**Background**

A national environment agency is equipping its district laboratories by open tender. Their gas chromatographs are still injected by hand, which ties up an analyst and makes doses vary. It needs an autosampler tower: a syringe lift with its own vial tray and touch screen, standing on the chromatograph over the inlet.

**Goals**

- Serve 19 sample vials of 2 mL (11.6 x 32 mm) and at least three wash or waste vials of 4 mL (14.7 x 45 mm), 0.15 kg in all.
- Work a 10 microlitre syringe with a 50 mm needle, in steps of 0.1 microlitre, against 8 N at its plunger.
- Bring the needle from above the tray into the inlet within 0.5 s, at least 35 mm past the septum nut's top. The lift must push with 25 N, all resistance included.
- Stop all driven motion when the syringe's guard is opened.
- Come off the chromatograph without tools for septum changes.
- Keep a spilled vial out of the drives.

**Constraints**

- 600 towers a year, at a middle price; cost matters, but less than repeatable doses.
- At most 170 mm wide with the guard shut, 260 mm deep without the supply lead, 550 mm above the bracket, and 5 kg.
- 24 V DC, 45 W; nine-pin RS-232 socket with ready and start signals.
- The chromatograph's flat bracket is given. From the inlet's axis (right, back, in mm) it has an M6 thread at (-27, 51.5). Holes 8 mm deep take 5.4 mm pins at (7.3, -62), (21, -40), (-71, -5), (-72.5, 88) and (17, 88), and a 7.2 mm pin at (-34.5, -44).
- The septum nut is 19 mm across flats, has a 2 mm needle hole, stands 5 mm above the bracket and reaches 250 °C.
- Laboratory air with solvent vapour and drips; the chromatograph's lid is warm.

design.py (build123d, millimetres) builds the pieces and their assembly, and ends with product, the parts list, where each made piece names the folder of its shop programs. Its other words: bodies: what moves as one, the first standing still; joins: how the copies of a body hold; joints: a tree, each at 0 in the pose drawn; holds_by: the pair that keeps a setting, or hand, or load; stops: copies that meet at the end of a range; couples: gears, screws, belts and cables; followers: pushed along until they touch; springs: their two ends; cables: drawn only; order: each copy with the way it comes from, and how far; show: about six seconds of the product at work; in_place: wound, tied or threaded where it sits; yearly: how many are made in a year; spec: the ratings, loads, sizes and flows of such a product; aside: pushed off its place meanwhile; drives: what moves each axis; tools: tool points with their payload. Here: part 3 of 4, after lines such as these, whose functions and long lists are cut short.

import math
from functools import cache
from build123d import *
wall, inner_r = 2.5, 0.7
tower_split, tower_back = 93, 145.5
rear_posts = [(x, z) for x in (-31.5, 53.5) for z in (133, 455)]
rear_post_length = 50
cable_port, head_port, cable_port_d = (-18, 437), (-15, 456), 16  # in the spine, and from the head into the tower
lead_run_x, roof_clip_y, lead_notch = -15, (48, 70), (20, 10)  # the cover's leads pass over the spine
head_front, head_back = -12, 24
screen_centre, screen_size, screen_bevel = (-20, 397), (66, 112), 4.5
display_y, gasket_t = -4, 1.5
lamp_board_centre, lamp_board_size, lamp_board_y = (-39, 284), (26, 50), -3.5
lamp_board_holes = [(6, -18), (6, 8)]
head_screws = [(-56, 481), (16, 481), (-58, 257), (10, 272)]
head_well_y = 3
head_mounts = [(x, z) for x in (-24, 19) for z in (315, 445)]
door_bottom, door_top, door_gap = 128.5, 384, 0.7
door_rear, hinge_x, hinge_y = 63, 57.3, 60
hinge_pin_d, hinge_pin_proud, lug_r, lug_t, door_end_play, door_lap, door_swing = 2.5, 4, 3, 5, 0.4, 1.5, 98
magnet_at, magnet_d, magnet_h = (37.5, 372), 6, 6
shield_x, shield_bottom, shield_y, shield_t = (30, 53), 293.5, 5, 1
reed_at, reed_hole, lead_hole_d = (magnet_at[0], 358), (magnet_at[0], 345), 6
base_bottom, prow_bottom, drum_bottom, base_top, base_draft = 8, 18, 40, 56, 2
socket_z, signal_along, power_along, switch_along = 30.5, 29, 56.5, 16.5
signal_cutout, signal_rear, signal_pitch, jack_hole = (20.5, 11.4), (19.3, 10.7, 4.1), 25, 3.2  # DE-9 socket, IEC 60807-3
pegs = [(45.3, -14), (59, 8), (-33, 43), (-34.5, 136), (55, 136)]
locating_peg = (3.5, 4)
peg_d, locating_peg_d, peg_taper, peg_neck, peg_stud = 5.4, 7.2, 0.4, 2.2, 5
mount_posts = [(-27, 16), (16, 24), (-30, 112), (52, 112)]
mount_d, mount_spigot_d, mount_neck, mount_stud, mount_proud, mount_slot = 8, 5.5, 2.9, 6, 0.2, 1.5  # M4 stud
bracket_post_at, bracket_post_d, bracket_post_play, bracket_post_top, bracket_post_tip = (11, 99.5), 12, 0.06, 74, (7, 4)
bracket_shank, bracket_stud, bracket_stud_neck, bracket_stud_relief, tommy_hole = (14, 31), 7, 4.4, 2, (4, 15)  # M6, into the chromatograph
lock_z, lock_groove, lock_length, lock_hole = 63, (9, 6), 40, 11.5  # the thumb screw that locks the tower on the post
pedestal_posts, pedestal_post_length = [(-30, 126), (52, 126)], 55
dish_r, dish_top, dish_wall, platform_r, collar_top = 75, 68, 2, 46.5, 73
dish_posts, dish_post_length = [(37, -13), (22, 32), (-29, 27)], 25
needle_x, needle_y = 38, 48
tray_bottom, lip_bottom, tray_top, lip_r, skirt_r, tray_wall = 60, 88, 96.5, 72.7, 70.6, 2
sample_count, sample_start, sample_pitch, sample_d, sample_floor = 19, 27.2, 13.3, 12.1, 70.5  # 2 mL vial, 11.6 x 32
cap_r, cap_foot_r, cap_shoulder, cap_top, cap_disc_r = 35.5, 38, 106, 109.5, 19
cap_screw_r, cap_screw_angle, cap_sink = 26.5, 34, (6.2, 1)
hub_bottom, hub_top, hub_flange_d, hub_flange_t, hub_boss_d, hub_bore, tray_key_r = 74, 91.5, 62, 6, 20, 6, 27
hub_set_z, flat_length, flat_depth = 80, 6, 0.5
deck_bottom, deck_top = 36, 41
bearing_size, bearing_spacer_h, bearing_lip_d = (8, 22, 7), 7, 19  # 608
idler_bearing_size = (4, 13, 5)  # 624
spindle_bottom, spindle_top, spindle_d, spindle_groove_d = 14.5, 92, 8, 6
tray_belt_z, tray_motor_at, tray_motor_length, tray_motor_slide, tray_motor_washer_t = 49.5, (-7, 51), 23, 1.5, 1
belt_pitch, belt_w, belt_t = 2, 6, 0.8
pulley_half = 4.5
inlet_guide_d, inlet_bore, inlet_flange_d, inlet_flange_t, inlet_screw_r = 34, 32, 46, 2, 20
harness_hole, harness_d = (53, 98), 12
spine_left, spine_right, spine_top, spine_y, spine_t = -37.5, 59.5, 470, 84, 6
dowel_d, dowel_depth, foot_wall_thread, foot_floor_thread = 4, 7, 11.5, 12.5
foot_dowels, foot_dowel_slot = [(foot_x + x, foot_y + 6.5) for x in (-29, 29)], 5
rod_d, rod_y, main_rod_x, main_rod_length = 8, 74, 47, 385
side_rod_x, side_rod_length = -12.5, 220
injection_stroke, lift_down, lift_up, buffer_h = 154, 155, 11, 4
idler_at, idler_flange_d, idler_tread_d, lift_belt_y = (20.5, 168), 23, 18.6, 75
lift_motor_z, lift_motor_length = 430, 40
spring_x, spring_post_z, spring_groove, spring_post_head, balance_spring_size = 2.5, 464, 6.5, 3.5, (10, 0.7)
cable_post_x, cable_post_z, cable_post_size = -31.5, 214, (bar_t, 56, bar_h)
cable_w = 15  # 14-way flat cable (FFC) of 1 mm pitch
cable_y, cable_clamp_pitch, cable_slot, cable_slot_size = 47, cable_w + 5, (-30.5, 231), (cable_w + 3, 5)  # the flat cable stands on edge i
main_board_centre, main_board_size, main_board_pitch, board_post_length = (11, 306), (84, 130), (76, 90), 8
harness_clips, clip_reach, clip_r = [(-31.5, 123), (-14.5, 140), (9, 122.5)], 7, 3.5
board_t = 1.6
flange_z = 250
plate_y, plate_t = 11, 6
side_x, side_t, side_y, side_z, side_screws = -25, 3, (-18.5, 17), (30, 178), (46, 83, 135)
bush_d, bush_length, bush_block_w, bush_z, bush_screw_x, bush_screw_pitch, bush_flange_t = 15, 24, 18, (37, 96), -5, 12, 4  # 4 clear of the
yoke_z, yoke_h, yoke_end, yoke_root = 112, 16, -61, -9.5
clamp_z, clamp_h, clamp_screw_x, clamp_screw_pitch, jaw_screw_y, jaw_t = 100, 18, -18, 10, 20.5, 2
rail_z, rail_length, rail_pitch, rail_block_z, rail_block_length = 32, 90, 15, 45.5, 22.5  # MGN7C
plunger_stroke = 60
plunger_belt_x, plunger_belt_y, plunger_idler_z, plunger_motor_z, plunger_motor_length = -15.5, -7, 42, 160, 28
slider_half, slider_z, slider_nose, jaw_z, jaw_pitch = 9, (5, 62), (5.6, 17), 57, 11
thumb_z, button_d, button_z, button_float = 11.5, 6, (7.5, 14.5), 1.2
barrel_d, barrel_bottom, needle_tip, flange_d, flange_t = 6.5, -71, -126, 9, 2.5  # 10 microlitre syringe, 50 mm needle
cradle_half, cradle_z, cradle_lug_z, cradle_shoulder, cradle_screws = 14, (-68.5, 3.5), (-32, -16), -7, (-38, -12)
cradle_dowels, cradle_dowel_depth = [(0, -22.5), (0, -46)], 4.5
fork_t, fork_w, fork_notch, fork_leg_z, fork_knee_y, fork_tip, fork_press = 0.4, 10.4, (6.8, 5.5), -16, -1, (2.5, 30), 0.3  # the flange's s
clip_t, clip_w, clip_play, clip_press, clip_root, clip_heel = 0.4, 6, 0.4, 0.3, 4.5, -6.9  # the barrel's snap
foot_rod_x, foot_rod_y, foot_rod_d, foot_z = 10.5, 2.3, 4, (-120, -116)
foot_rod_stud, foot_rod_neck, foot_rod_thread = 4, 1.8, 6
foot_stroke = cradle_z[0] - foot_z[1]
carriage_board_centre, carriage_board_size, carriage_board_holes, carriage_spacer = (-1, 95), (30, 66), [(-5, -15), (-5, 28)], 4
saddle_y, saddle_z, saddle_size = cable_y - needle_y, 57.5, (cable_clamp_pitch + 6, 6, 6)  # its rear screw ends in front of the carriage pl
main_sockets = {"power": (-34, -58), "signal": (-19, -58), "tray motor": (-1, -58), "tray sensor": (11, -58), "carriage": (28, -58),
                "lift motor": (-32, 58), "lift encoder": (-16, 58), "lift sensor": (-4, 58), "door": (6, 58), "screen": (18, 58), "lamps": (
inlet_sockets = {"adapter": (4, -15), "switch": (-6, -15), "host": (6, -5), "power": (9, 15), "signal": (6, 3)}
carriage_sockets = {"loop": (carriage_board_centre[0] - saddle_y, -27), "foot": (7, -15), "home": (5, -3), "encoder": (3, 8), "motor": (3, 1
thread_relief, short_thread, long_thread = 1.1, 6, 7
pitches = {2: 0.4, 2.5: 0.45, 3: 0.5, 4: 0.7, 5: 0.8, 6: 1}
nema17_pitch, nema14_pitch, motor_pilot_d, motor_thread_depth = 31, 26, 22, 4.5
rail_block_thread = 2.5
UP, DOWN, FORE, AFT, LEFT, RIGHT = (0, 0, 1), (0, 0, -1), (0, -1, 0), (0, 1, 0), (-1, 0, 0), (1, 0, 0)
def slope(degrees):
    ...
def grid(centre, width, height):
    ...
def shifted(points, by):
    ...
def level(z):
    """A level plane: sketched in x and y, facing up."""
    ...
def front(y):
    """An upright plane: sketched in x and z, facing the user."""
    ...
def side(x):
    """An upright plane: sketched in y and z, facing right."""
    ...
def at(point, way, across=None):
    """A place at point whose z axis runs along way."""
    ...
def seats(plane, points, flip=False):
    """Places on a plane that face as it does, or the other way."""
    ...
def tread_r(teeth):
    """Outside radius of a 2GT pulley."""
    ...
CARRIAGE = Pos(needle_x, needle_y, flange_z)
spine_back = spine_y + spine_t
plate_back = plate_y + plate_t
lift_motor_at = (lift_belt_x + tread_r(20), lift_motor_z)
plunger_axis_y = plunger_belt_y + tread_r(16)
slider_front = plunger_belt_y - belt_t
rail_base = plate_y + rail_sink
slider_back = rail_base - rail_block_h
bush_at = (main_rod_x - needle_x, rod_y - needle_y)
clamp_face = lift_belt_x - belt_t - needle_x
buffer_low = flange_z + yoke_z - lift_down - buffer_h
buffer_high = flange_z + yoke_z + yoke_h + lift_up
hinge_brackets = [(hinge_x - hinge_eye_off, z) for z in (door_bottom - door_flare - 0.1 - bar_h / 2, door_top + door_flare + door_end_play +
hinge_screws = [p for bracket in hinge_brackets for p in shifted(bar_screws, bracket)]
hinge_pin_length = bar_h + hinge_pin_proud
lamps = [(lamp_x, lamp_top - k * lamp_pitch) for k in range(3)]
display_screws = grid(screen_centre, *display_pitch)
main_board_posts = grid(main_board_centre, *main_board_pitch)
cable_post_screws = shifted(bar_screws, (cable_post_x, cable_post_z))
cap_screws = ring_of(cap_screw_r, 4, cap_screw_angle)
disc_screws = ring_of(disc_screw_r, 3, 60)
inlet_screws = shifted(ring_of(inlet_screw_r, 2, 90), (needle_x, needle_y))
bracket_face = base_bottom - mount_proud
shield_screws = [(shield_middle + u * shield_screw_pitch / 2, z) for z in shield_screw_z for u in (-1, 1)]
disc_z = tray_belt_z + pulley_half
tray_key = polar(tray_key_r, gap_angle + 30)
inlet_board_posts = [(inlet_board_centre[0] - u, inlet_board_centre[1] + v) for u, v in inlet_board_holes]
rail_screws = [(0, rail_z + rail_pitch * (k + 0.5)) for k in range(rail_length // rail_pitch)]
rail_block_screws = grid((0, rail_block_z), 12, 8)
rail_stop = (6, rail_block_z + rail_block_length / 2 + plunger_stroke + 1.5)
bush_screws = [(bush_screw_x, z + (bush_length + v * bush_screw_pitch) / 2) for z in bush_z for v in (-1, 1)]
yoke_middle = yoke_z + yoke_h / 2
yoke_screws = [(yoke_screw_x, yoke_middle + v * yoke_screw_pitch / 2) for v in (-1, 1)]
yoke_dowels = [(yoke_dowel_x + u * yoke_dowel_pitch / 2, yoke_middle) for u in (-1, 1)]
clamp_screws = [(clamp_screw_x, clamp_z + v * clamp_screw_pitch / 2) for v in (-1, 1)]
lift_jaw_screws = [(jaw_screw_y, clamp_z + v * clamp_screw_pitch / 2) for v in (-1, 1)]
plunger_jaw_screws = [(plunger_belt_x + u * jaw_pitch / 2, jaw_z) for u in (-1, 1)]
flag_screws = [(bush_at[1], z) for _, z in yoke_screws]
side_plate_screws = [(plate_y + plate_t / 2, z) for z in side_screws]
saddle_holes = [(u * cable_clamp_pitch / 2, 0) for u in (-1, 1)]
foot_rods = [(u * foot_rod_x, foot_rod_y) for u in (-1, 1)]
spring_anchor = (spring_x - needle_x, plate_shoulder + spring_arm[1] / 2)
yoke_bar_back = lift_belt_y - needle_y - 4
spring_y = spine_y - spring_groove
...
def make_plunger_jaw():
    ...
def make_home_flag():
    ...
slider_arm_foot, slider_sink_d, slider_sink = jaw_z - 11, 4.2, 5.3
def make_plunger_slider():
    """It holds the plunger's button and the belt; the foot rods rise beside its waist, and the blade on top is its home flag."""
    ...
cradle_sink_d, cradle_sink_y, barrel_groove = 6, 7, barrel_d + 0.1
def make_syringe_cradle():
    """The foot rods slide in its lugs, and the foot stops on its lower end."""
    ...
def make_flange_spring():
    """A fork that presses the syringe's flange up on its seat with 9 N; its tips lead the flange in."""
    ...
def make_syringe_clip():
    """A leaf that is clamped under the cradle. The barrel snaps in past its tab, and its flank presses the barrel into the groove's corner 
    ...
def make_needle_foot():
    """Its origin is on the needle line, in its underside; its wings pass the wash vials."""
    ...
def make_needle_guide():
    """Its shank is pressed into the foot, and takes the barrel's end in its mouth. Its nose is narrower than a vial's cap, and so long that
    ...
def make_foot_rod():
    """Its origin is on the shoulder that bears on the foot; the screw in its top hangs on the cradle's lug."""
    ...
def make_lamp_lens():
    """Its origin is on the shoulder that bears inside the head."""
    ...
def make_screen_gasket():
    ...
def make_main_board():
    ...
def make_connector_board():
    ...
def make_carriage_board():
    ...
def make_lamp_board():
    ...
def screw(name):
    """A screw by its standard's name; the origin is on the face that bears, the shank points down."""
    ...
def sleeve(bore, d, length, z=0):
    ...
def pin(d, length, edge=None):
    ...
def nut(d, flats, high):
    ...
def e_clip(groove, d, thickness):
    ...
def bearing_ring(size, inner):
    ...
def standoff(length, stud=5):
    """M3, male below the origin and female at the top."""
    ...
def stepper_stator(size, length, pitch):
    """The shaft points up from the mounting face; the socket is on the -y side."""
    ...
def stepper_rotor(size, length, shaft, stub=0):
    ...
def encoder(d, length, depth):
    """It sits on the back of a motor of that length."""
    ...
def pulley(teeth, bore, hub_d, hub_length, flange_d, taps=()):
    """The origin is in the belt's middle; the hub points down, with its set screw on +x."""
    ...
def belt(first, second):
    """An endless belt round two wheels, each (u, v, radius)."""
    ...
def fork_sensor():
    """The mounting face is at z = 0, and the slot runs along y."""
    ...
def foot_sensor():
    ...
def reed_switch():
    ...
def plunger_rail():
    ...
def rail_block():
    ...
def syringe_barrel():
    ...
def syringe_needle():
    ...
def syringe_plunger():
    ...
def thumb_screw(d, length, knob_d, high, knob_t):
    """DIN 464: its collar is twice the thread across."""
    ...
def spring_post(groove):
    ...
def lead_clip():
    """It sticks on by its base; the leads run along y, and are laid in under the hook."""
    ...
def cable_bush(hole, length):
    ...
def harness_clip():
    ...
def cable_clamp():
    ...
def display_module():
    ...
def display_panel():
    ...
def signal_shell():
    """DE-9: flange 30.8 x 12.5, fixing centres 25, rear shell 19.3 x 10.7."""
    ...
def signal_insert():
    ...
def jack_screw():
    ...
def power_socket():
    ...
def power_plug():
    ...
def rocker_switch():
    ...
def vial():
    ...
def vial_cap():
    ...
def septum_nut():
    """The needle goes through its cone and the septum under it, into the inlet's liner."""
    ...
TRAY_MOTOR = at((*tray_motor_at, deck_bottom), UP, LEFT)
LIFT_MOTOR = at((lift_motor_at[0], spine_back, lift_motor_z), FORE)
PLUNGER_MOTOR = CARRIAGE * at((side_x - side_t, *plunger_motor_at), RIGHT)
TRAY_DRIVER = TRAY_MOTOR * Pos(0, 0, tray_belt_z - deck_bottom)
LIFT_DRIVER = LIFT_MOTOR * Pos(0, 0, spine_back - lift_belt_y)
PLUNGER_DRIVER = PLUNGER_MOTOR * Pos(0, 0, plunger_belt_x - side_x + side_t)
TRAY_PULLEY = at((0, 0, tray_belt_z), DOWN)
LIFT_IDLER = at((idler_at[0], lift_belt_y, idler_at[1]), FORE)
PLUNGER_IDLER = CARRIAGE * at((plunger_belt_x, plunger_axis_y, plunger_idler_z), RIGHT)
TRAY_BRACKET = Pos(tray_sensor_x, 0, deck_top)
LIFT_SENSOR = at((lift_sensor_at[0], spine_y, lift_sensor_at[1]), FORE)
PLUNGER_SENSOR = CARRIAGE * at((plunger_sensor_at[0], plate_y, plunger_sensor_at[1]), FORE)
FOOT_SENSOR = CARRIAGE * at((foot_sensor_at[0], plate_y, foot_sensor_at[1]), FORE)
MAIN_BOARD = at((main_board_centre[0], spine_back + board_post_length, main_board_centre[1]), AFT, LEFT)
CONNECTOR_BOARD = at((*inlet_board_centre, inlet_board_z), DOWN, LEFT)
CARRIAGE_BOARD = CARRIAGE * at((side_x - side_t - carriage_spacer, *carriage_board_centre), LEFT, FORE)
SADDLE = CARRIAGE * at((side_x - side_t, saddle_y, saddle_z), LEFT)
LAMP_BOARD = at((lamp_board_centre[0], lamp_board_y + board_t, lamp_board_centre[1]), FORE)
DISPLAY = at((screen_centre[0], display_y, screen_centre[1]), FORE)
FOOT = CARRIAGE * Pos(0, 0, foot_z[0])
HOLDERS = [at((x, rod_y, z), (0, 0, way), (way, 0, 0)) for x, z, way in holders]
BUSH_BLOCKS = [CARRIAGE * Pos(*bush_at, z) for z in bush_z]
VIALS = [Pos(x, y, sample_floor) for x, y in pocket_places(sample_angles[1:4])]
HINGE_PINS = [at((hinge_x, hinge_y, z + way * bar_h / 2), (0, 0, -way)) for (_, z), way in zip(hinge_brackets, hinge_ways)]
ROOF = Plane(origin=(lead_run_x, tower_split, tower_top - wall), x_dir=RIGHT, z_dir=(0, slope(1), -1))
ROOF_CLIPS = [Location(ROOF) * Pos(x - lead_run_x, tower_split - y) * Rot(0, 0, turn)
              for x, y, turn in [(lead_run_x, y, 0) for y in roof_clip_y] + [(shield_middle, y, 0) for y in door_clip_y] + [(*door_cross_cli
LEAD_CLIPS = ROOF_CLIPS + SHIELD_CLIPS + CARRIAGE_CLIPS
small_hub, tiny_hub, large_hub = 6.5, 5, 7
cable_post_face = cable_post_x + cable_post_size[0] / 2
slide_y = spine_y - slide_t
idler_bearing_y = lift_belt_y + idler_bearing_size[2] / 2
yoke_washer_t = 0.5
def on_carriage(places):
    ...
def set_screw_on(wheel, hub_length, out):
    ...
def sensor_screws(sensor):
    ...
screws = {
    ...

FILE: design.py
    "Slide screw": ("ISO7045 M4x10", "frame", seats(front(slide_y - 0.8), slide_screw_points)),
    "Idler screw": ("ISO7045 M4x12", "frame", seats(front(idler_bearing_y - idler_bearing_size[2]), [idler_at])),
    "Lift motor screw": ("ISO7380 M3x8", "frame", seats(front(spine_y + 2), lift_motor_screws)),
    "Lift pulley set screw": ("ISO4026 M3x4", "lift rotor", [set_screw_on(LIFT_DRIVER, small_hub, 6)]),
    "Lift sensor screw": ("ISO7045 M2.5x8", "frame", sensor_screws(LIFT_SENSOR)),
    "Hinge screw": ("ISO4762 M3x12", "frame", seats(front(spine_back), hinge_screws, flip=True)),
    "Cable post screw": ("ISO4762 M3x12", "frame", seats(front(spine_back), cable_post_screws, flip=True)),
    "Cable clamp screw": ("ISO7045 M2.5x8", "frame", seats(side(cable_post_face + 3), cable_clamp_screws)),
    "Harness screw": ("ISO7045 M3x8", "frame", seats(front(spine_back + 2), harness_clips, flip=True)),
    "Main board screw": ("ISO7045 M3x6", "frame", seats(front(spine_back + board_post_length + board_t), main_board_posts, flip=True)),
    "Inlet guide screw": ("ISO4762 M2.5x6", "frame", seats(level(deck_bottom - inlet_flange_t), inlet_screws, flip=True)),
    "Dish screw": ("ISO7045 M3x8", "frame", seats(level(dish_top), dish_posts)),
    "Hub set screw": ("ISO4026 M4x6", "tray", [at((hub_bore / 2 + 5.5, 0, hub_set_z), RIGHT)]),

    "Cap screw": ("ISO7380 M3x20", "tray", seats(level(cap_shoulder - cap_sink[1]), cap_screws)),
    "Cover screw": ("ISO10642 M3x8", "frame", cover_screw_places),
    "Rear shell screw": ("ISO7045 M3x8", "frame", seats(front(tower_back - 3), rear_posts, flip=True)),
    "Shield screw": ("TAPPING 2.9x6.5", "frame", seats(front(shield_y + shield_t), shield_screws, flip=True)),
    "Display screw": ("TAPPING 2.2x6.5", "frame", seats(front(display_y + board_t), display_screws, flip=True)),
    "Lamp board screw": ("TAPPING 2.2x6.5", "frame", seats(front(lamp_board_y + board_t), shifted(lamp_board_holes, lamp_board_centre), flip=True)),
    "Head screw": ("TAPPING 2.9x9.5", "frame", seats(front(head_well_y + 2), head_screws, flip=True)),
    "Head mount screw": ("TAPPING 2.9x9.5", "frame", seats(front(head_back + wall), head_mounts, flip=True)),
    "Rail screw": ("ISO4762 M2x6", "carriage", on_carriage(seats(front(rail_base - 2.5), rail_screws))),
    "Side plate screw": ("ISO4762 M3x8", "carriage", on_carriage(seats(side(side_x - side_t), side_plate_screws, flip=True))),
    "Bush block screw": ("ISO10642 M3x10", "carriage", on_carriage(seats(front(plate_back + bush_flange_t), bush_screws, flip=True))),
    "Yoke screw": ("ISO4762 M3x12", "carriage", on_carriage(seats(front(yoke_bar_back + yoke_washer_t), yoke_screws, flip=True))),
    "Flag screw": ("ISO7045 M2.5x5", "carriage", on_carriage(seats(side(yoke_end - 1), flag_screws, flip=True))),
    "Belt clamp screw": ("ISO4762 M3x12", "carriage", on_carriage(seats(front(plate_y), clamp_screws))),
    "Lift jaw screw": ("ISO4762 M2.5x6", "carriage", on_carriage(seats(side(clamp_face - jaw_t), lift_jaw_screws, flip=True))),
    "Plunger motor screw": ("ISO4762 M3x6", "carriage", on_carriage(seats(side(side_x), plunger_motor_screws))),
    "Plunger pulley set screw": ("ISO4026 M3x4", "plunger rotor", [set_screw_on(PLUNGER_DRIVER, tiny_hub, 6)]),
    "Plunger idler screw": ("ISO7380 M3x20", "carriage", [PLUNGER_IDLER * Pos(0, 0, pulley_half + 0.1)]),
    "Plunger sensor screw": ("ISO7045 M2.5x8", "carriage", sensor_screws(PLUNGER_SENSOR)),
    "Foot sensor screw": ("ISO7045 M2x6", "carriage", [FOOT_SENSOR * Pos(0, 0, 2)]),
    "Cradle screw": ("ISO4762 M3x10", "carriage", on_carriage(seats(front(cradle_sink_y), cradle_screw_points))),
    "Saddle screw": ("ISO7045 M2.5x12", "carriage", [SADDLE * Pos(u, v, saddle_size[2] + 3) for u, v in saddle_holes]),
    "Carriage board screw": ("ISO7045 M2.5x8", "carriage", [CARRIAGE_BOARD * Pos(u, v, board_t) for u, v in carriage_board_holes]),
    "Slider screw": ("ISO4762 M2x8", "plunger", on_carriage(seats(front(slider_front + slider_sink), rail_block_screws))),
    "Plunger jaw screw": ("ISO4762 M2.5x6", "plunger", on_carriage(seats(front(slider_front - jaw_t), plunger_jaw_screws))),
    "Foot stop screw": ("ISO7045 M2.5x5", "foot", on_carriage(seats(level(cradle_lug_z[1]), foot_rods))),
}


def fitted(name):
    standard, _, places = screws[name]
    return [place * screw(standard) for place in places]


if __name__ == "__main__":
    assembly = Compound(children=[
        Pos() * make_base_plate(),  # Base plate-1
        Pos(0, 0, deck_bottom) * make_bearing_housing(),  # Bearing housing-1
        *[Pos(0, 0, z) * bearing_ring(bearing_size, False) for z in (lower_bearing_z, upper_bearing_z)],  # Spindle bearing outer
        *[Pos(0, 0, z) * bearing_ring(bearing_size, True) for z in (lower_bearing_z, upper_bearing_z)],  # Spindle bearing inner
        Pos(0, 0, upper_bearing_z - bearing_spacer_h) * make_bearing_spacer(),  # Bearing spacer-1
        Pos(0, 0, upper_bearing_z - bearing_spacer_h) * sleeve(spindle_d + 0.2, 11, bearing_spacer_h),  # Spindle sleeve-1
        Pos() * make_spindle(),  # Spindle-1
        Pos(0, 0, spindle_clip_z + 0.7) * sleeve(8.2, 12, 0.5),  # Wave washer-1
        Pos(0, 0, spindle_clip_z) * e_clip(6, 12, 0.7),  # Spindle clip-1
        TRAY_MOTOR * stepper_stator(42, tray_motor_length, nema17_pitch),  # Tray stator-1
        TRAY_MOTOR * stepper_rotor(42, tray_motor_length, 18),  # Tray rotor-1
        *[place * sleeve(3.2, 9, tray_motor_washer_t) for place in seats(level(deck_top), tray_motor_screws)],  # Tray motor washer
        TRAY_DRIVER * pulley(20, 5, 16, small_hub, 16),  # Tray driver pulley-1
        TRAY_PULLEY * pulley(80, spindle_d, hub_boss_d, large_hub, 55, disc_screws),  # Tray pulley-1
        Pos(0, 0, tray_belt_z) * belt((0, 0, tread_r(80)), (*tray_motor_at, tread_r(20))),  # Tray belt-1
        Pos(0, 0, disc_z) * make_slit_disc(),  # Slit disc-1
        TRAY_BRACKET * make_sensor_bracket(),  # Sensor bracket-1
        TRAY_SENSOR * fork_sensor(),  # Tray sensor-1
        Pos(*harness_hole, deck_bottom) * Rot(180, 0, 0) * cable_bush(harness_d, deck_top - deck_bottom),  # Harness bush-1
        Pos(needle_x, needle_y, deck_bottom) * make_inlet_guide(),  # Inlet guide-1
        *[place * standoff(board_post_length) for place in seats(level(deck_bottom), inlet_board_posts, flip=True)],  # Connector board post
        CONNECTOR_BOARD * make_connector_board(),  # Connector board-1
        *[place * standoff(pedestal_post_length) for place in seats(level(deck_top), pedestal_posts)],  # Pedestal post
        *[place * standoff(dish_post_length) for place in seats(level(deck_top), dish_posts)],  # Dish post
        Pos() * make_pedestal(),  # Pedestal-1
        Pos() * make_base_housing(),  # Base housing-1
        *[place * make_mount_post() for place in seats(level(deck_bottom), mount_posts)],  # Mount post
        Pos(*bracket_post_at, bracket_face) * make_bracket_post(),  # Bracket post-1
        at((bracket_post_at[0], bracket_post_at[1] + lock_groove[0] / 2 + lock_length, lock_z), AFT) * thumb_screw(5, lock_length, 20, 11.5, 4),  # Lock screw-1
        Pos(needle_x, needle_y) * septum_nut(),  # Septum nut-1
        *[place * sleeve(3, 4, peg_stud, -peg_stud) for place in seats(level(base_bottom), pegs + [locating_peg], flip=True)],  # Peg insert
        *[place * make_peg() for place in seats(level(base_bottom), pegs)],  # Peg
        Pos(*locating_peg, base_bottom) * make_locating_peg(),  # Locating peg-1
        Location(signal_face) * signal_shell(),  # Signal socket shell-1
        Location(signal_face) * signal_insert(),  # Signal socket insert-1
        *[place * jack_screw() for place in seats(signal_face.offset(1), jack_screws)],  # Jack screw
        *[place * Rot(0, 0, 30) * nut(3, 5.5, 2.4) for place in seats(signal_face.offset(-wall), jack_screws, flip=True)],  # Jack nut
        Location(power_face) * power_socket(),  # Power socket-1
        Location(power_face) * Pos(0, 0, -wall - 4) * nut(8, 13, 4),  # Power socket nut-1
        Location(power_face) * power_plug(),  # Power plug-1
        Location(switch_face) * rocker_switch(),  # Power switch-1
        Pos() * make_dish(),  # Dish-1
        Pos(0, 0, hub_top) * make_tray_hub(),  # Tray hub-1
        Pos(*tray_key, hub_top - 5) * pin(3, 8),  # Tray key-1
        Pos() * make_tray(),  # Tray-1
        Pos() * make_hub_cap(),  # Hub cap-1
        *[place * vial() for place in VIALS],  # Vial
        *[place * vial_cap() for place in VIALS],  # Vial cap
        Pos() * make_spine(),  # Spine-1
        SPINE_FOOT * make_spine_foot(),  # Spine foot-1
        *[place * pin(dowel_d, 10) for place in seats(level(deck_top - 4), foot_dowels)],  # Spine dowel
        *[place * make_rod_holder() for place in HOLDERS],  # Rod holder
        Pos(main_rod_x, rod_y, deck_bottom) * pin(rod_d - 0.02, main_rod_length, 0.5),  # Main rod-1
        Pos(side_rod_x, rod_y, (buffer_low + buffer_high + buffer_h - side_rod_length) / 2) * pin(rod_d - 0.02, side_rod_length, 0.5),  # Side rod-1
        *[Pos(side_rod_x, rod_y, z) * sleeve(rod_d + 0.2, 14, buffer_h) for z in (buffer_low, buffer_high)],  # Buffer
        at((idler_at[0], spine_y, idler_at[1]), FORE) * make_idler_slide(),  # Idler slide-1
        *[place * sleeve(4.3, 9, 0.8) for place in seats(front(slide_y), slide_screw_points)],  # Slide washer
        at((idler_at[0], slide_y, idler_at[1]), FORE) * sleeve(4.2, 6.5, slide_y - idler_bearing_y),  # Idler spacer-1
        at((idler_at[0], idler_bearing_y, idler_at[1]), FORE) * bearing_ring(idler_bearing_size, True),  # Idler bearing inner-1
        at((idler_at[0], idler_bearing_y, idler_at[1]), FORE) * bearing_ring(idler_bearing_size, False),  # Idler bearing outer-1
        LIFT_IDLER * make_lift_idler(),  # Lift idler-1
        LIFT_MOTOR * stepper_stator(42, lift_motor_length, nema17_pitch),  # Lift stator-1
        LIFT_MOTOR * stepper_rotor(42, lift_motor_length, 20, 8),  # Lift rotor-1
        LIFT_MOTOR * encoder(36, lift_motor_length, 11),  # Lift encoder-1
        LIFT_DRIVER * pulley(20, 5, 16, small_hub, 16),  # Lift pulley-1
        at((0, lift_belt_y, 0), FORE) * belt((*idler_at, idler_tread_d / 2), (*lift_motor_at, tread_r(20))),  # Lift belt-1
        LIFT_SENSOR * fork_sensor(),  # Lift sensor-1
        at((cable_port[0], spine_y, cable_port[1]), FORE) * cable_bush(cable_port_d, spine_t),  # Port bush-1
        at((spring_x, spine_y, spring_post_z), FORE) * spring_post(spring_groove),  # Spring post-1
        CARRIAGE * at((spring_anchor[0], plate_back, spring_anchor[1]), AFT) * spring_post(spring_anchor_groove),  # Long spring post-1
        Pos(spring_x, spring_y, balance_spring_z[0]) * make_balance_spring(),  # Balance spring-1
        *[Pos(x, spine_y, z) * make_hinge_bracket() for x, z in hinge_brackets],  # Hinge bracket
        Pos(cable_post_x, spine_y, cable_post_z) * make_cable_post(),  # Cable post-1
        at((cable_post_face, cable_y, cable_post_z), RIGHT) * cable_clamp(),  # Cable clamp-1
        *[place * standoff(board_post_length) for place in seats(front(spine_back), main_board_posts, flip=True)],  # Main board post
        *[place * harness_clip() for place in seats(front(spine_back), harness_clips, flip=True)],  # Harness clip
        MAIN_BOARD * make_main_board(),  # Main board-1
        *[place * standoff(rear_post_length) for place in seats(front(spine_back), rear_posts, flip=True)],  # Rear shell post
        CARRIAGE * make_carriage_plate(),  # Carriage plate-1
        CARRIAGE * at((side_x - side_t, 0, 0), RIGHT) * make_side_plate(),  # Side plate-1
        *[place * make_bush_block() for place in BUSH_BLOCKS],  # Bush block
        *[place * sleeve(rod_d + 0.02, bush_d, bush_length) for place in BUSH_BLOCKS],  # Ball bushing
        CARRIAGE * make_yoke(),  # Yoke-1
        *[place * pin(3, 12) for place in on_carriage(seats(front(plate_y), yoke_dowels, flip=True))],  # Yoke dowel
        *[place * sleeve(3.2, 7, yoke_washer_t) for place in on_carriage(seats(front(yoke_bar_back), yoke_screws, flip=True))],  # Yoke washer
        CARRIAGE * at((yoke_end - 1, bush_at[1], yoke_middle), RIGHT) * make_home_flag(),  # Home flag-1
        CARRIAGE * make_belt_clamp(),  # Belt clamp-1
        CARRIAGE * at((clamp_face - jaw_t, jaw_screw_y, clamp_z), RIGHT) * make_lift_jaw(),  # Lift jaw-1
        CARRIAGE * plunger_rail(),  # Plunger rail-1
        CARRIAGE * rail_block(),  # Rail block-1
        CARRIAGE * at((rail_stop[0], plate_back - 1, rail_stop[1]), FORE) * pin(3, 10),  # Rail stop-1
        PLUNGER_MOTOR * stepper_stator(35, plunger_motor_length, nema14_pitch),  # Plunger stator-1
        PLUNGER_MOTOR * stepper_rotor(35, plunger_motor_length, 20, 6),  # Plunger rotor-1
        PLUNGER_MOTOR * encoder(26, plunger_motor_length, 9),  # Plunger encoder-1
        PLUNGER_DRIVER * pulley(16, 5, 13, tiny_hub, 13),  # Plunger pulley-1
        PLUNGER_IDLER * pulley(16, 6.05, 0, 0, 13),  # Plunger idler-1
        PLUNGER_IDLER * sleeve(3.05, 6, pulley_half + 5.1, -5),  # Plunger idler hub-1
        PLUNGER_IDLER * sleeve(3.2, 7, plunger_belt_x - side_x - 5, side_x - plunger_belt_x),  # Plunger idler spacer-1
        CARRIAGE * at((side_x - side_t, plunger_axis_y, plunger_idler_z), LEFT) * nut(3, 5.5, 2.4),  # Plunger idler nut-1
        CARRIAGE * at((plunger_belt_x, 0, 0), RIGHT) * belt((plunger_axis_y, plunger_idler_z, tread_r(16)), (*plunger_motor_at, tread_r(16))),  # Plunger belt-1
        CARRIAGE * make_plunger_slider(),  # Plunger slider-1
        CARRIAGE * at((plunger_belt_x, slider_front, jaw_z), FORE) * make_plunger_jaw(),  # Plunger jaw-1
        CARRIAGE * at((0, -button_d / 2 - 6, thumb_z), FORE) * thumb_screw(3, 6, 12, 7.5, 2.5),  # Thumb screw-1
        PLUNGER_SENSOR * fork_sensor(),  # Plunger sensor-1
        FOOT_SENSOR * foot_sensor(),  # Vial sensor-1
        *[CARRIAGE_BOARD * Pos(u, v, -carriage_spacer) * sleeve(2.7, 5, carriage_spacer) for u, v in carriage_board_holes],  # Carriage board spacer
        CARRIAGE_BOARD * make_carriage_board(),  # Carriage board-1
        SADDLE * make_cable_saddle(),  # Cable saddle-1
        SADDLE * Pos(0, 0, saddle_size[2]) * cable_clamp(),  # Cable clamp-2
        CARRIAGE * make_syringe_cradle(),  # Syringe cradle-1
        *[place * pin(3, 10) for place in on_carriage(seats(front(plate_back), cradle_dowels))],  # Cradle dowel
        CARRIAGE * at((0, plate_y + fork_t, cradle_screws[1]), FORE, UP) * make_flange_spring(),  # Flange spring-1
        CARRIAGE * at((0, plate_y + clip_t, clip_z), FORE) * make_syringe_clip(),  # Syringe clip-1
        CARRIAGE * syringe_barrel(),  # Syringe barrel-1
        CARRIAGE * syringe_needle(),  # Syringe needle-1
        CARRIAGE * syringe_plunger(),  # Syringe plunger-1
        FOOT * make_needle_foot(),  # Needle foot-1
        FOOT * make_needle_guide(),  # Needle guide-1
        *[CARRIAGE * Pos(x, y, foot_z[1]) * make_foot_rod() for x, y in foot_rods],  # Foot rod
        *[CARRIAGE * Pos(x, y, foot_z[1]) * make_foot_spring() for x, y in foot_rods],  # Foot spring
        Pos() * make_front_cover(),  # Front cover-1
        Pos() * make_rear_shell(),  # Rear shell-1
        at((0, shield_y, 0), FORE) * make_bay_shield(),  # Bay shield-1
        at((reed_at[0], shield_y, reed_at[1]), FORE) * reed_switch(),  # Door switch-1
        at((reed_hole[0], shield_y + shield_t, reed_hole[1]), AFT) * cable_bush(lead_hole_d, shield_t),  # Shield bush-1
        Pos() * make_door(),  # Door-1
        at((magnet_at[0], shield_y, magnet_at[1]), FORE) * pin(magnet_d, magnet_h, 0.2),  # Door magnet-1
        *[place * pin(hinge_pin_d, hinge_pin_length) for place in HINGE_PINS],  # Hinge pin
        *[place * lead_clip() for place in LEAD_CLIPS],  # Lead clip
        Pos() * make_head_front(),  # Head front-1
        Pos() * make_head_back(),  # Head back-1
        DISPLAY * display_module(),  # Display board-1
        DISPLAY * display_panel(),  # Display panel-1
        at((screen_centre[0], head_front + wall + gasket_t, screen_centre[1]), FORE) * make_screen_gasket(),  # Screen gasket-1
        LAMP_BOARD * make_lamp_board(),  # Lamp board-1
        seats(front(head_front + wall), lamps)[0] * make_lamp_lens(),  # Power lens-1
        *[place * make_lamp_lens() for place in seats(front(head_front + wall), lamps[1:])],  # Status lens
        *fitted("Housing screw"),  # Housing screw
        *fitted("Tray motor screw"),  # Tray motor screw
        *fitted("Tray driver set screw"),  # Tray driver set screw
        *fitted("Tray pulley set screw"),  # Tray pulley set screw
        *fitted("Disc screw"),  # Disc screw
        *fitted("Tray sensor screw"),  # Tray sensor screw
        *fitted("Sensor bracket screw"),  # Sensor bracket screw
        *fitted("Connector board screw"),  # Connector board screw
        *fitted("Pedestal screw"),  # Pedestal screw
        *fitted("Spine screw"),  # Spine screw
        *fitted("Spine foot screw"),  # Spine foot screw
        *fitted("Holder screw"),  # Holder screw
        *fitted("Rod set screw"),  # Rod set screw
        *fitted("Slide screw"),  # Slide screw
        *fitted("Idler screw"),  # Idler screw
        *fitted("Lift motor screw"),  # Lift motor screw
        *fitted("Lift pulley set screw"),  # Lift pulley set screw
        *fitted("Lift sensor screw"),  # Lift sensor screw
        *fitted("Hinge screw"),  # Hinge screw
        *fitted("Cable post screw"),  # Cable post screw
        *fitted("Cable clamp screw"),  # Cable clamp screw
        *fitted("Harness screw"),  # Harness screw
        *fitted("Main board screw"),  # Main board screw
        *fitted("Inlet guide screw"),  # Inlet guide screw
        *fitted("Dish screw"),  # Dish screw
        *fitted("Hub set screw"),  # Hub set screw
        *fitted("Cap screw"),  # Cap screw
        *fitted("Cover screw"),  # Cover screw
        *fitted("Rear shell screw"),  # Rear shell screw
        *fitted("Shield screw"),  # Shield screw
        *fitted("Display screw"),  # Display screw
        *fitted("Lamp board screw"),  # Lamp board screw
        *fitted("Head screw"),  # Head screw
        *fitted("Head mount screw"),  # Head mount screw
        *fitted("Rail screw"),  # Rail screw
        *fitted("Side plate screw"),  # Side plate screw
        *fitted("Bush block screw"),  # Bush block screw
        *fitted("Yoke screw"),  # Yoke screw
        *fitted("Flag screw"),  # Flag screw
        *fitted("Belt clamp screw"),  # Belt clamp screw
        *fitted("Lift jaw screw"),  # Lift jaw screw
        *fitted("Plunger motor screw"),  # Plunger motor screw
        *fitted("Plunger pulley set screw"),  # Plunger pulley set screw
        *fitted("Plunger idler screw"),  # Plunger idler screw
        *fitted("Plunger sensor screw"),  # Plunger sensor screw
        *fitted("Foot sensor screw"),  # Foot sensor screw
        *fitted("Cradle screw"),  # Cradle screw
        *fitted("Carriage board screw"),  # Carriage board screw
        *fitted("Saddle screw"),  # Saddle screw
        *fitted("Slider screw"),  # Slider screw
        *fitted("Plunger jaw screw"),  # Plunger jaw screw
        *fitted("Foot stop screw"),  # Foot stop screw
    ])


# ======== The product
def made(name, material, finish, **more):
    return {name: {"folder": name.lower().replace(" ", "_"), "material": material, "finish": finish, **more}}


def bought(name, what, finish=None, material=None, grams=None, **more):
    return {name: {"bought": what, **{k: v for k, v in (("finish", finish), ("material", material), ("grams", grams)) if v}, **more}}


def thread(d, start, end, male=False, pitch=None):
    return {"male": male, "d": d, "pitch": pitch or pitches[d], "from": list(start), "to": list(end)}


def motor_threads(pitch):
    return [thread(3, (x, y, 0), (x, y, -motor_thread_depth)) for x, y in grid((0, 0), pitch, pitch)]


def hub_thread(bore, hub_d, hub_length):
    z = -pulley_half - hub_length / 2
    return [thread(3, (hub_d / 2, 0, z), (bore / 2, 0, z))]


def post(name, length):
    return bought(name, f"hex standoff M3 x {length}, male-female", "nickel", "brass C360", threads=[thread(3, (0, 0, 0), (0, 0, -5), True), thread(3, (0, 0, length), (0, 0, length - min(length - 1.5, 9)))])


def copies(name, count=None):
    return [f"{name}-{k + 1}" for k in range(count or len(screws[name][2]))]


def ones(*names):
    return [f"{name}-1" for name in names]


def screws_of(body):
    return [copy for name, (_, on, _) in screws.items() if on == body for copy in copies(name)]


def put(names, way=None, travel=30):
    return {"put": [names] if isinstance(names, str) else names, **({"from": list(way), "travel": travel} if way else {})}


def drive_in(name, only=None):
    """One step for each direction that the screws of that name come from."""
    standard, _, places = screws[name]
    steps = {}
    for k, (copy, place) in enumerate(zip(copies(name), places)):
        if only is None or k in only:
            steps.setdefault(tuple(round(v, 4) + 0 for v in place.z_axis.direction), []).append(copy)
    return [put(some, way, float(standard.split("x")[1]) + 8) for way, some in steps.items()]


def group(name, way, travel, *steps):
    return [{"group": name, "steps": list(steps)}, put(f"@{name}", way, travel)]


def point(place, *local):
    return tuple((place * Pos(*local)).position)


def carried(*points):
    return [point(CARRIAGE, *p) for p in points]


def laid(body, radius, *corners):
    """Points along straight runs through the corners, with a bend of that radius at each."""
    corners = [Vector(c) for c in corners]
    ways = [(b - a).normalized() for a, b in zip(corners, corners[1:])]
    points = [(corners[0], ways[0])]
    for corner, before, after in zip(corners[1:], ways, ways[1:]):
        lead = radius * slope(before.get_angle(after) / 2)
        points += [(corner - before * lead, before), (corner + after * lead, after)]
    points.append((corners[-1], ways[-1]))
    return [[body, [round(v, 2) for v in p], [round(v, 3) for v in way]] for p, way in points]


def lead(d, finish, body, *corners):
    return {"d": d, "finish": finish, "through": laid(body, 3.3 * d, *corners)}


def plugged(board, socket, high):
    """The last run of a lead, down into its socket."""
    return point(board, *socket, high), point(board, *socket, board_t)


def to_main(name, high=20, pole=0):
    return plugged(MAIN_BOARD, (main_sockets[name][0] - pole, main_sockets[name][1]), high)


def to_inlet(name, pole=0):
    return plugged(CONNECTOR_BOARD, (inlet_sockets[name][0] - pole, inlet_sockets[name][1]), 14.2)


def to_carriage(name, high=14):
    return plugged(CARRIAGE_BOARD, carriage_sockets[name], high)


def through_port(u, v, *depths):
    return [(cable_port[0] + u, y, cable_port[1] + v) for y in depths]


def under_roof(x, y):
    return point(Location(ROOF), x - lead_run_x, tower_split - y, 2.5)


def out_of_head(u):
    """Through the head's port, and up to the first clip on the cover's roof."""
    x, z = lead_run_x + u, head_port[1] + 2
    return [(x, 12, z), (x, head_back + 7, z), under_roof(x, head_back + 13)]


def over_the_spine(u, back):
    """Through the roof's last clip and the spine's notch, and down behind it."""
    x, y, z = under_roof(lead_run_x + u, spine_y - 6)
    return [(x, y, z), (x, spine_back + 4, z - 4), (x, back, z - 4), (x, back, 395)]


def up_the_back(u, v, top=112):
    return [(harness_hole[0] + u, harness_hole[1] + v, z) for z in (22 + u, top)]


def through_clip(number):
    x, z = harness_clips[number]
    return [(x + clip_reach, spine_back + clip_r, z + v) for v in (-15, 22)]


light, dark, black_alu, bright_alu = "#d3d1de plastic", "#262836 plastic", "#0d0d10 anodised", "aluminium"
al, ss, ss_sheet = "aluminium 6061-T6", "stainless steel 303", "stainless steel 304"
tray_motor = "NEMA 17 stepper motor 42 x 23, 1.8 deg, 1 A, 0.16 N m"
lift_motor = "NEMA 17 stepper motor 42 x 40, 1.8 deg, 1.5 A, 0.45 N m, with 1000-line open-collector encoder"
plunger_motor = "NEMA 14 stepper motor 35 x 28, 1.8 deg, 1 A, 0.125 N m, with 400-line open-collector encoder"
syringe = "autosampler syringe 10 microlitre, 50 mm needle"
display = "5 inch 480 x 800 serial touch display 5 V 2 W"
signal_socket = "D-sub DE-9 socket, solder cups"
small_idler = "2GT idler 16 teeth with two ball bearings, bore 3"
fork = "slotted optical sensor 5 V, open collector, 6 mm gap, with lead"
loop_start = point(MAIN_BOARD, *main_sockets["carriage"], board_t + 1)
loop_x = (cable_post_face + 0.6, point(CARRIAGE_BOARD, 0, 0, board_t + 1)[0])
bushes = {"Shield bush": (lead_hole_d, shield_t, "Bay shield"), "Port bush": (cable_port_d, spine_t, "Spine"), "Harness bush": (harness_d, deck_top - deck_bottom, "Base plate")}
lead_clips = copies("Lead clip", len(LEAD_CLIPS))

roof_clips, shield_clips, (home_clip, foot_clip) = lead_clips[:len(ROOF_CLIPS)], lead_clips[len(ROOF_CLIPS):-2], lead_clips[-2:]
vial_lift = sample_floor + 4 - flange_z - needle_tip

product = {
    "name": "Gas chromatography autosampler tower, 19 vials",
    "yearly": 600,
    "pieces": {
        **made("Front cover", "ABS", light), **made("Rear shell", "ABS", light), **made("Head front", "ABS", light), **made("Head back", "ABS", light),
        **made("Door", "PC", "#05080a clear"),
        **made("Base housing", "PC-ABS", dark), **made("Pedestal", "ABS", dark), **made("Hub cap", "ABS", dark), **made("Dish", "PP-GF30", dark), **made("Tray", "PP-GF30", dark),
        **made("Base plate", al, bright_alu), **made("Bearing housing", al, bright_alu), **made("Bearing spacer", al, bright_alu), **made("Spindle", ss, "stainless steel"),
        **made("Tray hub", al, bright_alu), **made("Slit disc", ss_sheet, "stainless steel"), **made("Sensor bracket", "aluminium 5052-H32", bright_alu), **made("Inlet guide", al, bright_alu),
        **made("Mount post", "free-cutting steel 11SMnPb30", "blackened steel", threads=[thread(4, (0, 0, thread_relief), (0, 0, mount_stud), True)]),
        **made("Bracket post", "free-cutting steel 11SMnPb30", "blackened steel", threads=[thread(6, (0, 0, -bracket_stud_relief), (0, 0, -bracket_stud), True)]),
        **made("Peg", "free-cutting steel 11SMnPb30", "blackened steel", threads=[thread(3, (0, 0, thread_relief), (0, 0, peg_stud), True)]),
        **made("Locating peg", "free-cutting steel 11SMnPb30", "blackened steel", threads=[thread(3, (0, 0, thread_relief), (0, 0, peg_stud), True)]),
        **made("Spine", al, black_alu), **made("Spine foot", al, bright_alu), **made("Rod holder", al, black_alu), **made("Idler slide", "steel DC01", "blackened steel"),
        **made("Lift idler", al, black_alu), **made("Hinge bracket", al, black_alu), **made("Cable post", al, black_alu), **made("Bay shield", "steel DC01", "black paint"),
        **made("Balance spring", "spring steel", "steel"), **made("Foot spring", "stainless steel 304", "stainless steel"),
        **made("Carriage plate", al, black_alu), **made("Side plate", "aluminium 5052-H32", black_alu), **made("Bush block", al, black_alu), **made("Yoke", "acetal (POM)", "black plastic"),
        **made("Belt clamp", al, black_alu), **made("Cable saddle", al, black_alu), **made("Lift jaw", ss_sheet, "stainless steel"), **made("Plunger jaw", ss_sheet, "stainless steel"), **made("Home flag", ss_sheet, "stainless steel"),
        **made("Plunger slider", al, bright_alu), **made("Syringe cradle", "acetal (POM)", "#5c6866 plastic"), **made("Syringe clip", "stainless spring steel 301", "stainless steel", flexible=True),
        **made("Flange spring", "stainless spring steel 301", "stainless steel", flexible=True),
        **made("Needle foot", al, black_alu, threads=[thread(2.5, (x, y, 0), (x, y, foot_z[1] - foot_z[0])) for x, y in foot_rods]),
        **made("Needle guide", ss, "stainless steel"),
        **made("Foot rod", ss, "stainless steel", threads=[thread(2.5, (0, 0, -thread_relief), (0, 0, -foot_rod_stud), True)]),
        "Power lens": {"folder": "lamp_lens", "material": "PC", "finish": "#b8ffd0 plastic"}, "Status lens": {"folder": "lamp_lens", "material": "PC", "finish": "#55505c plastic"},
        **made("Screen gasket", "foam", "black foam"),
        **made("Main board", "FR4", "green"), **made("Connector board", "FR4", "green"), **made("Carriage board", "FR4", "green"), **made("Lamp board", "FR4", "green"),
        **bought("Spindle bearing outer", "BEARING 608"), **bought("Spindle bearing inner", "BEARING 608"), **bought("Idler bearing outer", "BEARING 624"), **bought("Idler bearing inner", "BEARING 624"),
        **bought("Wave washer", "wave washer 8.2 x 12, free height 1.2", "steel", "spring steel"), **bought("Spindle clip", "DIN6799 6"),
        **bought("Tray stator", tray_motor, "dark grey paint", grams=110, threads=motor_threads(nema17_pitch)), **bought("Tray rotor", tray_motor, "steel", grams=30),
        **bought("Lift stator", lift_motor, "dark grey paint", grams=215, threads=motor_threads(nema17_pitch)), **bought("Lift rotor", lift_motor, "steel", grams=70),
        **bought("Lift encoder", lift_motor, "black plastic", grams=20),
        **bought("Plunger stator", plunger_motor, "dark grey paint", grams=105, threads=motor_threads(nema14_pitch)), **bought("Plunger rotor", plunger_motor, "steel", grams=30),
        **bought("Plunger encoder", plunger_motor, "black plastic", grams=8),
        **bought("Tray driver pulley", "2GT pulley 20 teeth, bore 5", bright_alu, al, threads=hub_thread(5, 16, small_hub)),
        **bought("Lift pulley", "2GT pulley 20 teeth, bore 5", bright_alu, al, threads=hub_thread(5, 16, small_hub)),
        **bought("Plunger pulley", "2GT pulley 16 teeth, bore 5", bright_alu, al, threads=hub_thread(5, 13, tiny_hub)),
        **bought("Tray pulley", "2GT pulley 80 teeth, bore 8, with three tapped holes", bright_alu, al,  # a stock pulley whose holes are tapped to order
                 threads=hub_thread(spindle_d, hub_boss_d, large_hub) + [thread(2.5, (x, y, -pulley_half), (x, y, 7 - pulley_half)) for x, y in disc_screws]),
        **bought("Plunger idler", small_idler, bright_alu, al), **bought("Plunger idler hub", small_idler, "steel"),
        **bought("Tray belt", "toothed belt 210-2GT-6", "black rubber", "rubber", 2), **bought("Lift belt", "toothed belt 576-2GT-6", "black rubber", "rubber", 5),
        **bought("Plunger belt", "toothed belt 268-2GT-6", "black rubber", "rubber", 2),
        **bought("Main rod", f"hardened ground shaft 8 g6 x {main_rod_length}", "steel", "hardened shaft steel"), **bought("Side rod", f"hardened ground shaft 8 g6 x {side_rod_length}", "steel", "hardened shaft steel"),
        **bought("Ball bushing", "linear ball bushing LM8UU with wipers", "steel", grams=13), **bought("Buffer", "rubber buffer ring 8 x 14 x 4", "black rubber", "rubber NBR"),
        **bought("Plunger rail", f"miniature linear rail MGN7 x {rail_length}", "steel", grams=20),
        **bought("Rail block", "ball block MGN7C with wipers", "steel", grams=10, threads=[thread(2, (x, slider_back, z), (x, slider_back + rail_block_thread, z)) for x, z in rail_block_screws]),
        **bought("Tray sensor", fork, "black plastic", grams=3), **bought("Lift sensor", fork, "black plastic", grams=3), **bought("Plunger sensor", fork, "black plastic", grams=3),
        **bought("Vial sensor", "reflective optical sensor 5 V, open collector, with lead", "black plastic", grams=1), **bought("Door switch", "reed switch 14 x 4 x 3 with lead", "black plastic", grams=1),
        **bought("Syringe barrel", syringe, "clear", "glass", 6), **bought("Syringe needle", syringe, "stainless steel", grams=1), **bought("Syringe plunger", syringe, "stainless steel", grams=2),
        **bought("Vial", "sample vial 2 mL, 11.6 x 32", "clear", "glass", 3), **bought("Vial cap", "snap cap 11 mm with slit septum", "#1c3f9e plastic", "PP"),
        **bought("Thumb screw", "knurled thumb screw DIN 464 M3 x 6", "stainless steel", ss, threads=[thread(3, (0, 0, 0), (0, 0, -6), True)]),
        **bought("Lock screw", f"knurled thumb screw DIN 464 M5 x {lock_length}", "stainless steel", ss, threads=[thread(5, (0, 0, 0), (0, 0, -lock_length), True)]),
        **bought("Septum nut", "septum nut of the chromatograph's inlet", "stainless steel", ss),
        **bought("Spring post", f"spring anchor post, {spring_groove + spring_post_head:g} high, M3 stud", "steel", threads=[thread(3, (0, 0, 0), (0, 0, -6), True)]),
        **bought("Long spring post", f"spring anchor post, {spring_anchor_groove + spring_post_head:g} high, M3 stud", "steel", threads=[thread(3, (0, 0, 0), (0, 0, -6), True)]),
        **bought("Display board", display, "#1d5c38 plastic", grams=55), **bought("Display panel", display, "#e6ecff plastic", grams=70),
        **bought("Signal socket shell", signal_socket, "nickel", grams=4), **bought("Signal socket insert", signal_socket, "black plastic", grams=3),
        **bought("Jack screw", "D-sub jack screw, 4-40 inside, M3 x 7 stud", "nickel", "brass C360", threads=[thread(3, (0, 0, 0), (0, 0, -7), True)]),
        **bought("Power socket", "DC panel socket 5.5 x 2.1, square bezel, 24 V 5 A", "black plastic", grams=4, threads=[thread(8, (0, 0, 0), (0, 0, -9), True, 1)]),
        **bought("Power plug", "DC plug 5.5 x 2.1 of the 24 V 3 A desktop adapter", "black plastic", grams=6), **bought("Power switch", "rocker switch KCD11, 15 x 10.5, 3 A", "black plastic", grams=2),
        **bought("Power socket nut", "ISO4035 M8x1"), **bought("Jack nut", "ISO4032 M3"), **bought("Plunger idler nut", "ISO4032 M3"), **bought("Peg insert", f"INSERT M3x{peg_stud}"),
        **bought("Tray motor washer", "heavy washer DIN 7349 M3, 3.2 x 9 x 1", "steel"), **bought("Slide washer", "ISO7089 M4"), **bought("Yoke washer", "ISO7089 M3"), **bought("Door magnet", "MAGNET 6x6"),
        **bought("Tray key", "ISO2338 3x8"), **bought("Rail stop", "ISO2338 3x10"), **bought("Spine dowel", "ISO2338 4x10"), **bought("Cradle dowel", "ISO2338 3x10"), **bought("Yoke dowel", "ISO2338 3x12"),
        **bought("Hinge pin", f"hardened dowel pin ISO 8734 {hinge_pin_d} x {hinge_pin_length}", "steel", "bearing steel 100Cr6"),
        **bought("Spindle sleeve", "round spacer 8.2 x 11 x 7", "steel"), **bought("Idler spacer", "round spacer 4.2 x 6.5 x 2.5", "steel"), **bought("Plunger idler spacer", "round spacer 3.2 x 7 x 4.5", bright_alu, al),
        **bought("Carriage board spacer", "round spacer 2.7 x 5 x 4", "black plastic", "PA6"), **bought("Cable clamp", f"flat cable clamp, {cable_w} mm, with foam pad", "black plastic", "PA6"),
        **{name: {"bought": f"split grommet bush {d} x {length}", "finish": "black plastic", "material": "PA6"} for name, (d, length, _) in bushes.items()},
        **bought("Harness clip", "P-clip for a 3 mm cable", "black plastic", "PA6"), **bought("Lead clip", "self-adhesive wire clip 10 x 10", "black plastic", "PA6"),
        **post("Connector board post", board_post_length), **post("Main board post", board_post_length), **post("Dish post", dish_post_length),
        **post("Pedestal post", pedestal_post_length), **post("Rear shell post", rear_post_length),
        **{name: {"bought": standard, "finish": "stainless steel"} for name, (standard, _, _) in screws.items()},
    },
    "bodies": {
        "frame": [],
        "tray": [*ones("Spindle", "Spindle sleeve", "Wave washer", "Spindle clip", "Tray pulley", "Slit disc", "Tray hub", "Tray key", "Tray", "Hub cap"), *copies("Spindle bearing inner", 2),
                 *copies("Vial", len(VIALS)), *copies("Vial cap", len(VIALS)), *screws_of("tray")],
        "tray rotor": [*ones("Tray rotor", "Tray driver pulley"), *screws_of("tray rotor")],
        "lift rotor": [*ones("Lift rotor", "Lift pulley"), *screws_of("lift rotor")],
        "lift idler": ones("Lift idler", "Idler bearing outer"),
        "carriage": [*ones("Carriage plate", "Side plate", "Yoke", "Home flag", "Belt clamp", "Lift jaw", "Plunger rail", "Rail stop", "Plunger stator", "Plunger encoder", "Plunger idler hub",
                           "Plunger idler spacer", "Plunger idler nut", "Plunger belt", "Plunger sensor", "Vial sensor", "Carriage board", "Syringe cradle", "Syringe clip", "Syringe barrel",
                           "Syringe needle", "Flange spring", "Long spring post", "Cable saddle"), "Cable clamp-2", home_clip, foot_clip, *copies("Cradle dowel", 2), *copies("Yoke dowel", 2), *copies("Yoke washer", 2),
                     *copies("Bush block", 2), *copies("Ball bushing", 2), *copies("Carriage board spacer", 2), *screws_of("carriage")],
        "plunger rotor": [*ones("Plunger rotor", "Plunger pulley"), *screws_of("plunger rotor")],
        "plunger idler": ones("Plunger idler"),
        "plunger": [*ones("Plunger slider", "Rail block", "Plunger jaw", "Thumb screw", "Syringe plunger"), *screws_of("plunger")],
        "foot": [*ones("Needle foot", "Needle guide"), *copies("Foot rod", 2), *copies("Foot spring", 2), *screws_of("foot")],
        "door": ones("Door", "Door magnet"),
    },
    "joins": [
        ["Tray key-1", "Tray hub-1", "press"], ["Idler bearing outer-1", "Lift idler-1", "glue"],
        *[[dowel, "Spine foot-1", "press"] for dowel in copies("Spine dowel", 2)], *[[dowel, "Carriage plate-1", "press"] for dowel in ["Rail stop-1", *copies("Cradle dowel", 2), *copies("Yoke dowel", 2)]],
        *[[f"Ball bushing-{k}", f"Bush block-{k}", "glue"] for k in (1, 2)], ["Buffer-1", "Rod holder-3", "glue"], ["Buffer-2", "Rod holder-2", "glue"],
        *[[insert, "Base housing-1", "press"] for insert in copies("Peg insert", len(pegs) + 1)],  # knurled and melted in
        *[[*ones(name, wall_piece), "press"] for name, (_, _, wall_piece) in bushes.items()],
        ["Power switch-1", "Base housing-1", "snap"],
        ["Power plug-1", "Power socket-1", "press"],  # held by the socket's spring contact
        ["Needle guide-1", "Needle foot-1", "press"], ["Screen gasket-1", "Head front-1", "glue"],
        *[[lens, "Head front-1", "glue"] for lens in ["Power lens-1", *copies("Status lens", 2)]],
        ["Door magnet-1", "Door-1", "glue"], ["Door switch-1", "Bay shield-1", "glue"], *[[f"Hinge pin-{k}", f"Hinge bracket-{k}", "glue"] for k in (1, 2)],
        *[[clip, "Front cover-1", "glue"] for clip in roof_clips], *[[clip, "Bay shield-1", "glue"] for clip in shield_clips], [home_clip, "Carriage plate-1", "glue"], [foot_clip, "Side plate-1", "glue"],
        *[join for k in range(1, len(VIALS) + 1) for join in ([f"Vial-{k}", "Tray-1", "rests"], [f"Vial cap-{k}", f"Vial-{k}", "press"])],  # the caps snap over a bead
    ],
    "joints": [
        {"name": "tray", "type": "hinge", "on": "frame", "moves": "tray", "at": (0, 0, upper_bearing_z), "axis": UP},
        {"name": "lift", "type": "slide", "on": "frame", "moves": "carriage", "at": (main_rod_x, rod_y, flange_z), "axis": UP, "range": [-lift_down, lift_up]},
        {"name": "plunger", "type": "slide", "on": "carriage", "moves": "plunger", "at": point(CARRIAGE, 0, plate_y - 3, rail_block_z), "axis": UP, "range": [0, plunger_stroke]},
        {"name": "foot", "type": "slide", "on": "carriage", "moves": "foot", "at": point(CARRIAGE, *foot_rods[0], cradle_lug_z[0]), "axis": UP, "range": [0, foot_stroke]},
        {"name": "door", "type": "hinge", "on": "frame", "moves": "door", "at": (hinge_x, hinge_y, door_bottom), "axis": UP, "range": [0, door_swing], "holds_by": ["Door magnet-1", "Bay shield-1"]},
        {"name": "tray rotor", "type": "hinge", "on": "frame", "moves": "tray rotor", "at": point(TRAY_MOTOR, 0, 0, 0), "axis": UP},
        {"name": "lift rotor", "type": "hinge", "on": "frame", "moves": "lift rotor", "at": point(LIFT_MOTOR, 0, 0, 0), "axis": AFT},
        {"name": "lift idler", "type": "hinge", "on": "frame", "moves": "lift idler", "at": point(LIFT_IDLER, 0, 0, 0), "axis": AFT},
        {"name": "plunger rotor", "type": "hinge", "on": "carriage", "moves": "plunger rotor", "at": point(PLUNGER_MOTOR, 0, 0, 0), "axis": LEFT},
        {"name": "plunger idler", "type": "hinge", "on": "carriage", "moves": "plunger idler", "at": point(PLUNGER_IDLER, 0, 0, 0), "axis": LEFT},
    ],
    "stops": [
        {"joint": "lift", "at": -lift_down, "between": ["Yoke-1", "Buffer-1"]}, {"joint": "lift", "at": lift_up, "between": ["Yoke-1", "Buffer-2"]},
        {"joint": "plunger", "at": 0, "between": ["Syringe plunger-1", "Syringe barrel-1"]}, {"joint": "plunger", "at": plunger_stroke, "between": ["Rail block-1", "Rail stop-1"]},
        {"joint": "foot", "at": 0, "between": ["Foot stop screw-1", "Syringe cradle-1"]}, {"joint": "foot", "at": foot_stroke, "between": ["Needle foot-1", "Syringe cradle-1"]},
        *[{"joint": "door", "at": angle, "between": ["Door-1", "Front cover-1"]} for angle in (0, door_swing)],
    ],
    "couples": [
        {"follows": "tray rotor", "drive": "tray", "between": ["Tray driver pulley-1", "Tray pulley-1"], "belt": "Tray belt-1"},
        {"follows": "lift rotor", "drive": "lift", "ratio": 360 / (20 * belt_pitch), "between": ["Lift pulley-1", "Belt clamp-1"], "belt": "Lift belt-1"},
        {"follows": "lift idler", "drive": "lift rotor", "between": ["Lift idler-1", "Lift pulley-1"], "belt": "Lift belt-1"},
        {"follows": "plunger rotor", "drive": "plunger", "ratio": 360 / (16 * belt_pitch), "between": ["Plunger pulley-1", "Plunger slider-1"], "belt": "Plunger belt-1"},
        {"follows": "plunger idler", "drive": "plunger rotor", "between": ["Plunger idler-1", "Plunger pulley-1"], "belt": "Plunger belt-1"},
    ],
    "followers": [{"joint": "foot", "between": ["Needle guide-1", "Septum nut-1", "Vial cap-2"], "toward": -1}],
    "springs": [
        *[{"copy": f"Foot spring-{k + 1}", "from": ["foot", point(CARRIAGE, x, y, foot_z[1])], "to": ["carriage", point(CARRIAGE, x, y, cradle_lug_z[0])]} for k, (x, y) in enumerate(foot_rods)],
        {"copy": "Balance spring-1", "from": ["carriage", (spring_x, spring_y, balance_spring_z[0])], "to": ["frame", (spring_x, spring_y, balance_spring_z[1])]},
    ],
    "drives": [
        {"joint": "tray", "by": ["Tray stator-1", "Tray rotor-1"], "rated": 0.4, "peak": 0.6, "speed": 180, "brake": False},
        {"joint": "lift", "by": ["Lift stator-1", "Lift rotor-1"], "rated": 40, "peak": 60, "speed": 600, "brake": False},
        {"joint": "plunger", "by": ["Plunger stator-1", "Plunger rotor-1"], "rated": 14, "peak": 22, "speed": 600, "brake": False},
    ],
    "tools": [{"on": "Syringe needle-1", "at": point(CARRIAGE, 0, 0, needle_tip), "payload_kg": 0.01}, {"on": "Tray-1", "at": (*pocket_places([180])[0], tray_top), "payload_kg": 0.15}],
    # Rails: 24 V 3 A from the desktop adapter, through the rocker switch and the connector board's resettable fuse and clamp diodes, to the main board and its three drivers.
    # 5 V 1 A from the main board's converter, for screen, encoders, sensors and relays; 3.3 V 0.3 A from its regulator, for controller, memory and transceiver.
    # Tray motor 1 A: driver A1 (1 A), tray motor lead. Lift motor 1.5 A: driver A2 (1.5 A), lift motor lead. Plunger motor 1 A: driver A3 (1 A), flat loop, carriage board, plunger motor lead.
    # Lift encoder, tray sensor and lift sensor: the controller's inputs, each by its own lead. Plunger encoder, plunger sensor and vial sensor: carriage board and flat loop.
    # The vial sensor trips after 7 mm of the foot's travel, and is read after 11: over an empty pocket the foot meets the next vial 8 later, and so has not tripped it.
    # The door switch is in the drivers' enable line, so an open door cuts the drives; the rocker switch cuts all. There are no holding brakes, fans or stop button.
    # Whenever the drives are off, relay K2 drops and shorts the lift motor's windings, so that the springs can only raise the carriage at a creep, until the foot is free.
    # Every lead ends in a keyed JST plug: XH for motors and power, the smaller PH or ZH for signals. No two sockets of the carriage board are alike, nor of the main board's upper edge.
    # On the connector board the adapter's plug has two ways, the rocker switch's three and the power lead's four, so that they can't be swapped.
    # The flat loop has a clamp and a latched socket at each end, and is folded at 45 degrees before and after the spine.
    # It is a 14-way high-flex FFC with its ends bared on opposite faces, in TE 1-84952-4 sockets, 0.5 A a way. Each of the plunger motor's four leads takes two ways.
    # The base housing's leads lie in loops, so that it is plugged up beside the frame. The front cover's leads are clipped in it, and drop into the spine's notch.
    # Screen: serial port, screen lead. Lamps: three outputs, lamp lead. Nine-pin socket: RS-232, ready input and start relay, by the connector board and the signal lead.
    "cables": [
        {"d": 3, "finish": "black rubber", "through": laid("frame", 14, point(Location(power_face), 0, 0, 33), point(Location(power_face), 0, 0, 42), point(Location(power_face), -2, -11, 64))},
        *[lead(1.2, colour, "frame", point(Location(power_face), u, 0, -12), (24 + u, -21 + u, 27), (-25, -17.4 + u / 2, 25), (-25, -17.4 + u / 2, 13.8), (27, -15 + u, 13.8), *to_inlet("adapter", u))
          for colour, u in (("red plastic", 1.25), ("black plastic", -1.25))],
        *[lead(1.2, "red plastic", "frame", point(Location(switch_face), 2 * u, 0, -13), (35 + u, -24 + u, socket_z), (30, -24 + u, 22.5), (-22 - u, -24 + u, 22.5), (-22 - u, -24 + u, 32), (8, -23 + u / 2, 32),
               (36 + u, -15 + 1.2 * u, 28), (38 + u, -15 + 1.2 * u, 14.5), *to_inlet("switch", 2 * u)) for u in (1.25, -1.25)],
        lead(2, "grey plastic", "frame", point(Location(signal_face), 0, 0, -signal_rear[2] - 3.5), (-3.5, -19, 29), (-22, -13, 29), (-29, 5, 29), (-29, 5, 13.8), (-20, -9, 13.8), (20, -9, 13.8), *to_inlet("host")),
        lead(2, "red plastic", "frame", *to_inlet("power")[::-1], (25, 31, 13.8), (17, 38, 15), (17, 78, 18), *up_the_back(-2, -2), (46, 102, 135), (45, 118, 200), *to_main("power")),
        lead(2, "grey plastic", "frame", *to_inlet("signal")[::-1], (52, 26, 13.8), (59, 40, 20), (59, 70, 24), *up_the_back(2.5, 0, 82), *through_clip(0), (-20, 108, 172), (30, 118, 205), *to_main("signal")),
        lead(2, "black plastic", "frame", point(TRAY_MOTOR, 0, -26, 5 - tray_motor_length), (tray_motor_at[0], 113, 18), (36, 113, 18), *up_the_back(-2, 2.5, 92), *through_clip(2), (12, 124, 205), *to_main("tray motor")),
        lead(1.6, "grey plastic", "frame", point(TRAY_SENSOR, 0, 13, 1), (39.5, 18, 53), (52, 34, 47), (61.6, 60, 46), (61.6, 96, 46), (57, 108, 60), (54, 108, 88), *through_clip(1), (-2, 124, 205), *to_main("tray sensor")),
        lead(2, "black plastic", "frame", point(LIFT_MOTOR, 0, -26, 5 - lift_motor_length), (lift_motor_at[0], 125, 392), (43, 118, 378), *to_main("lift motor")),
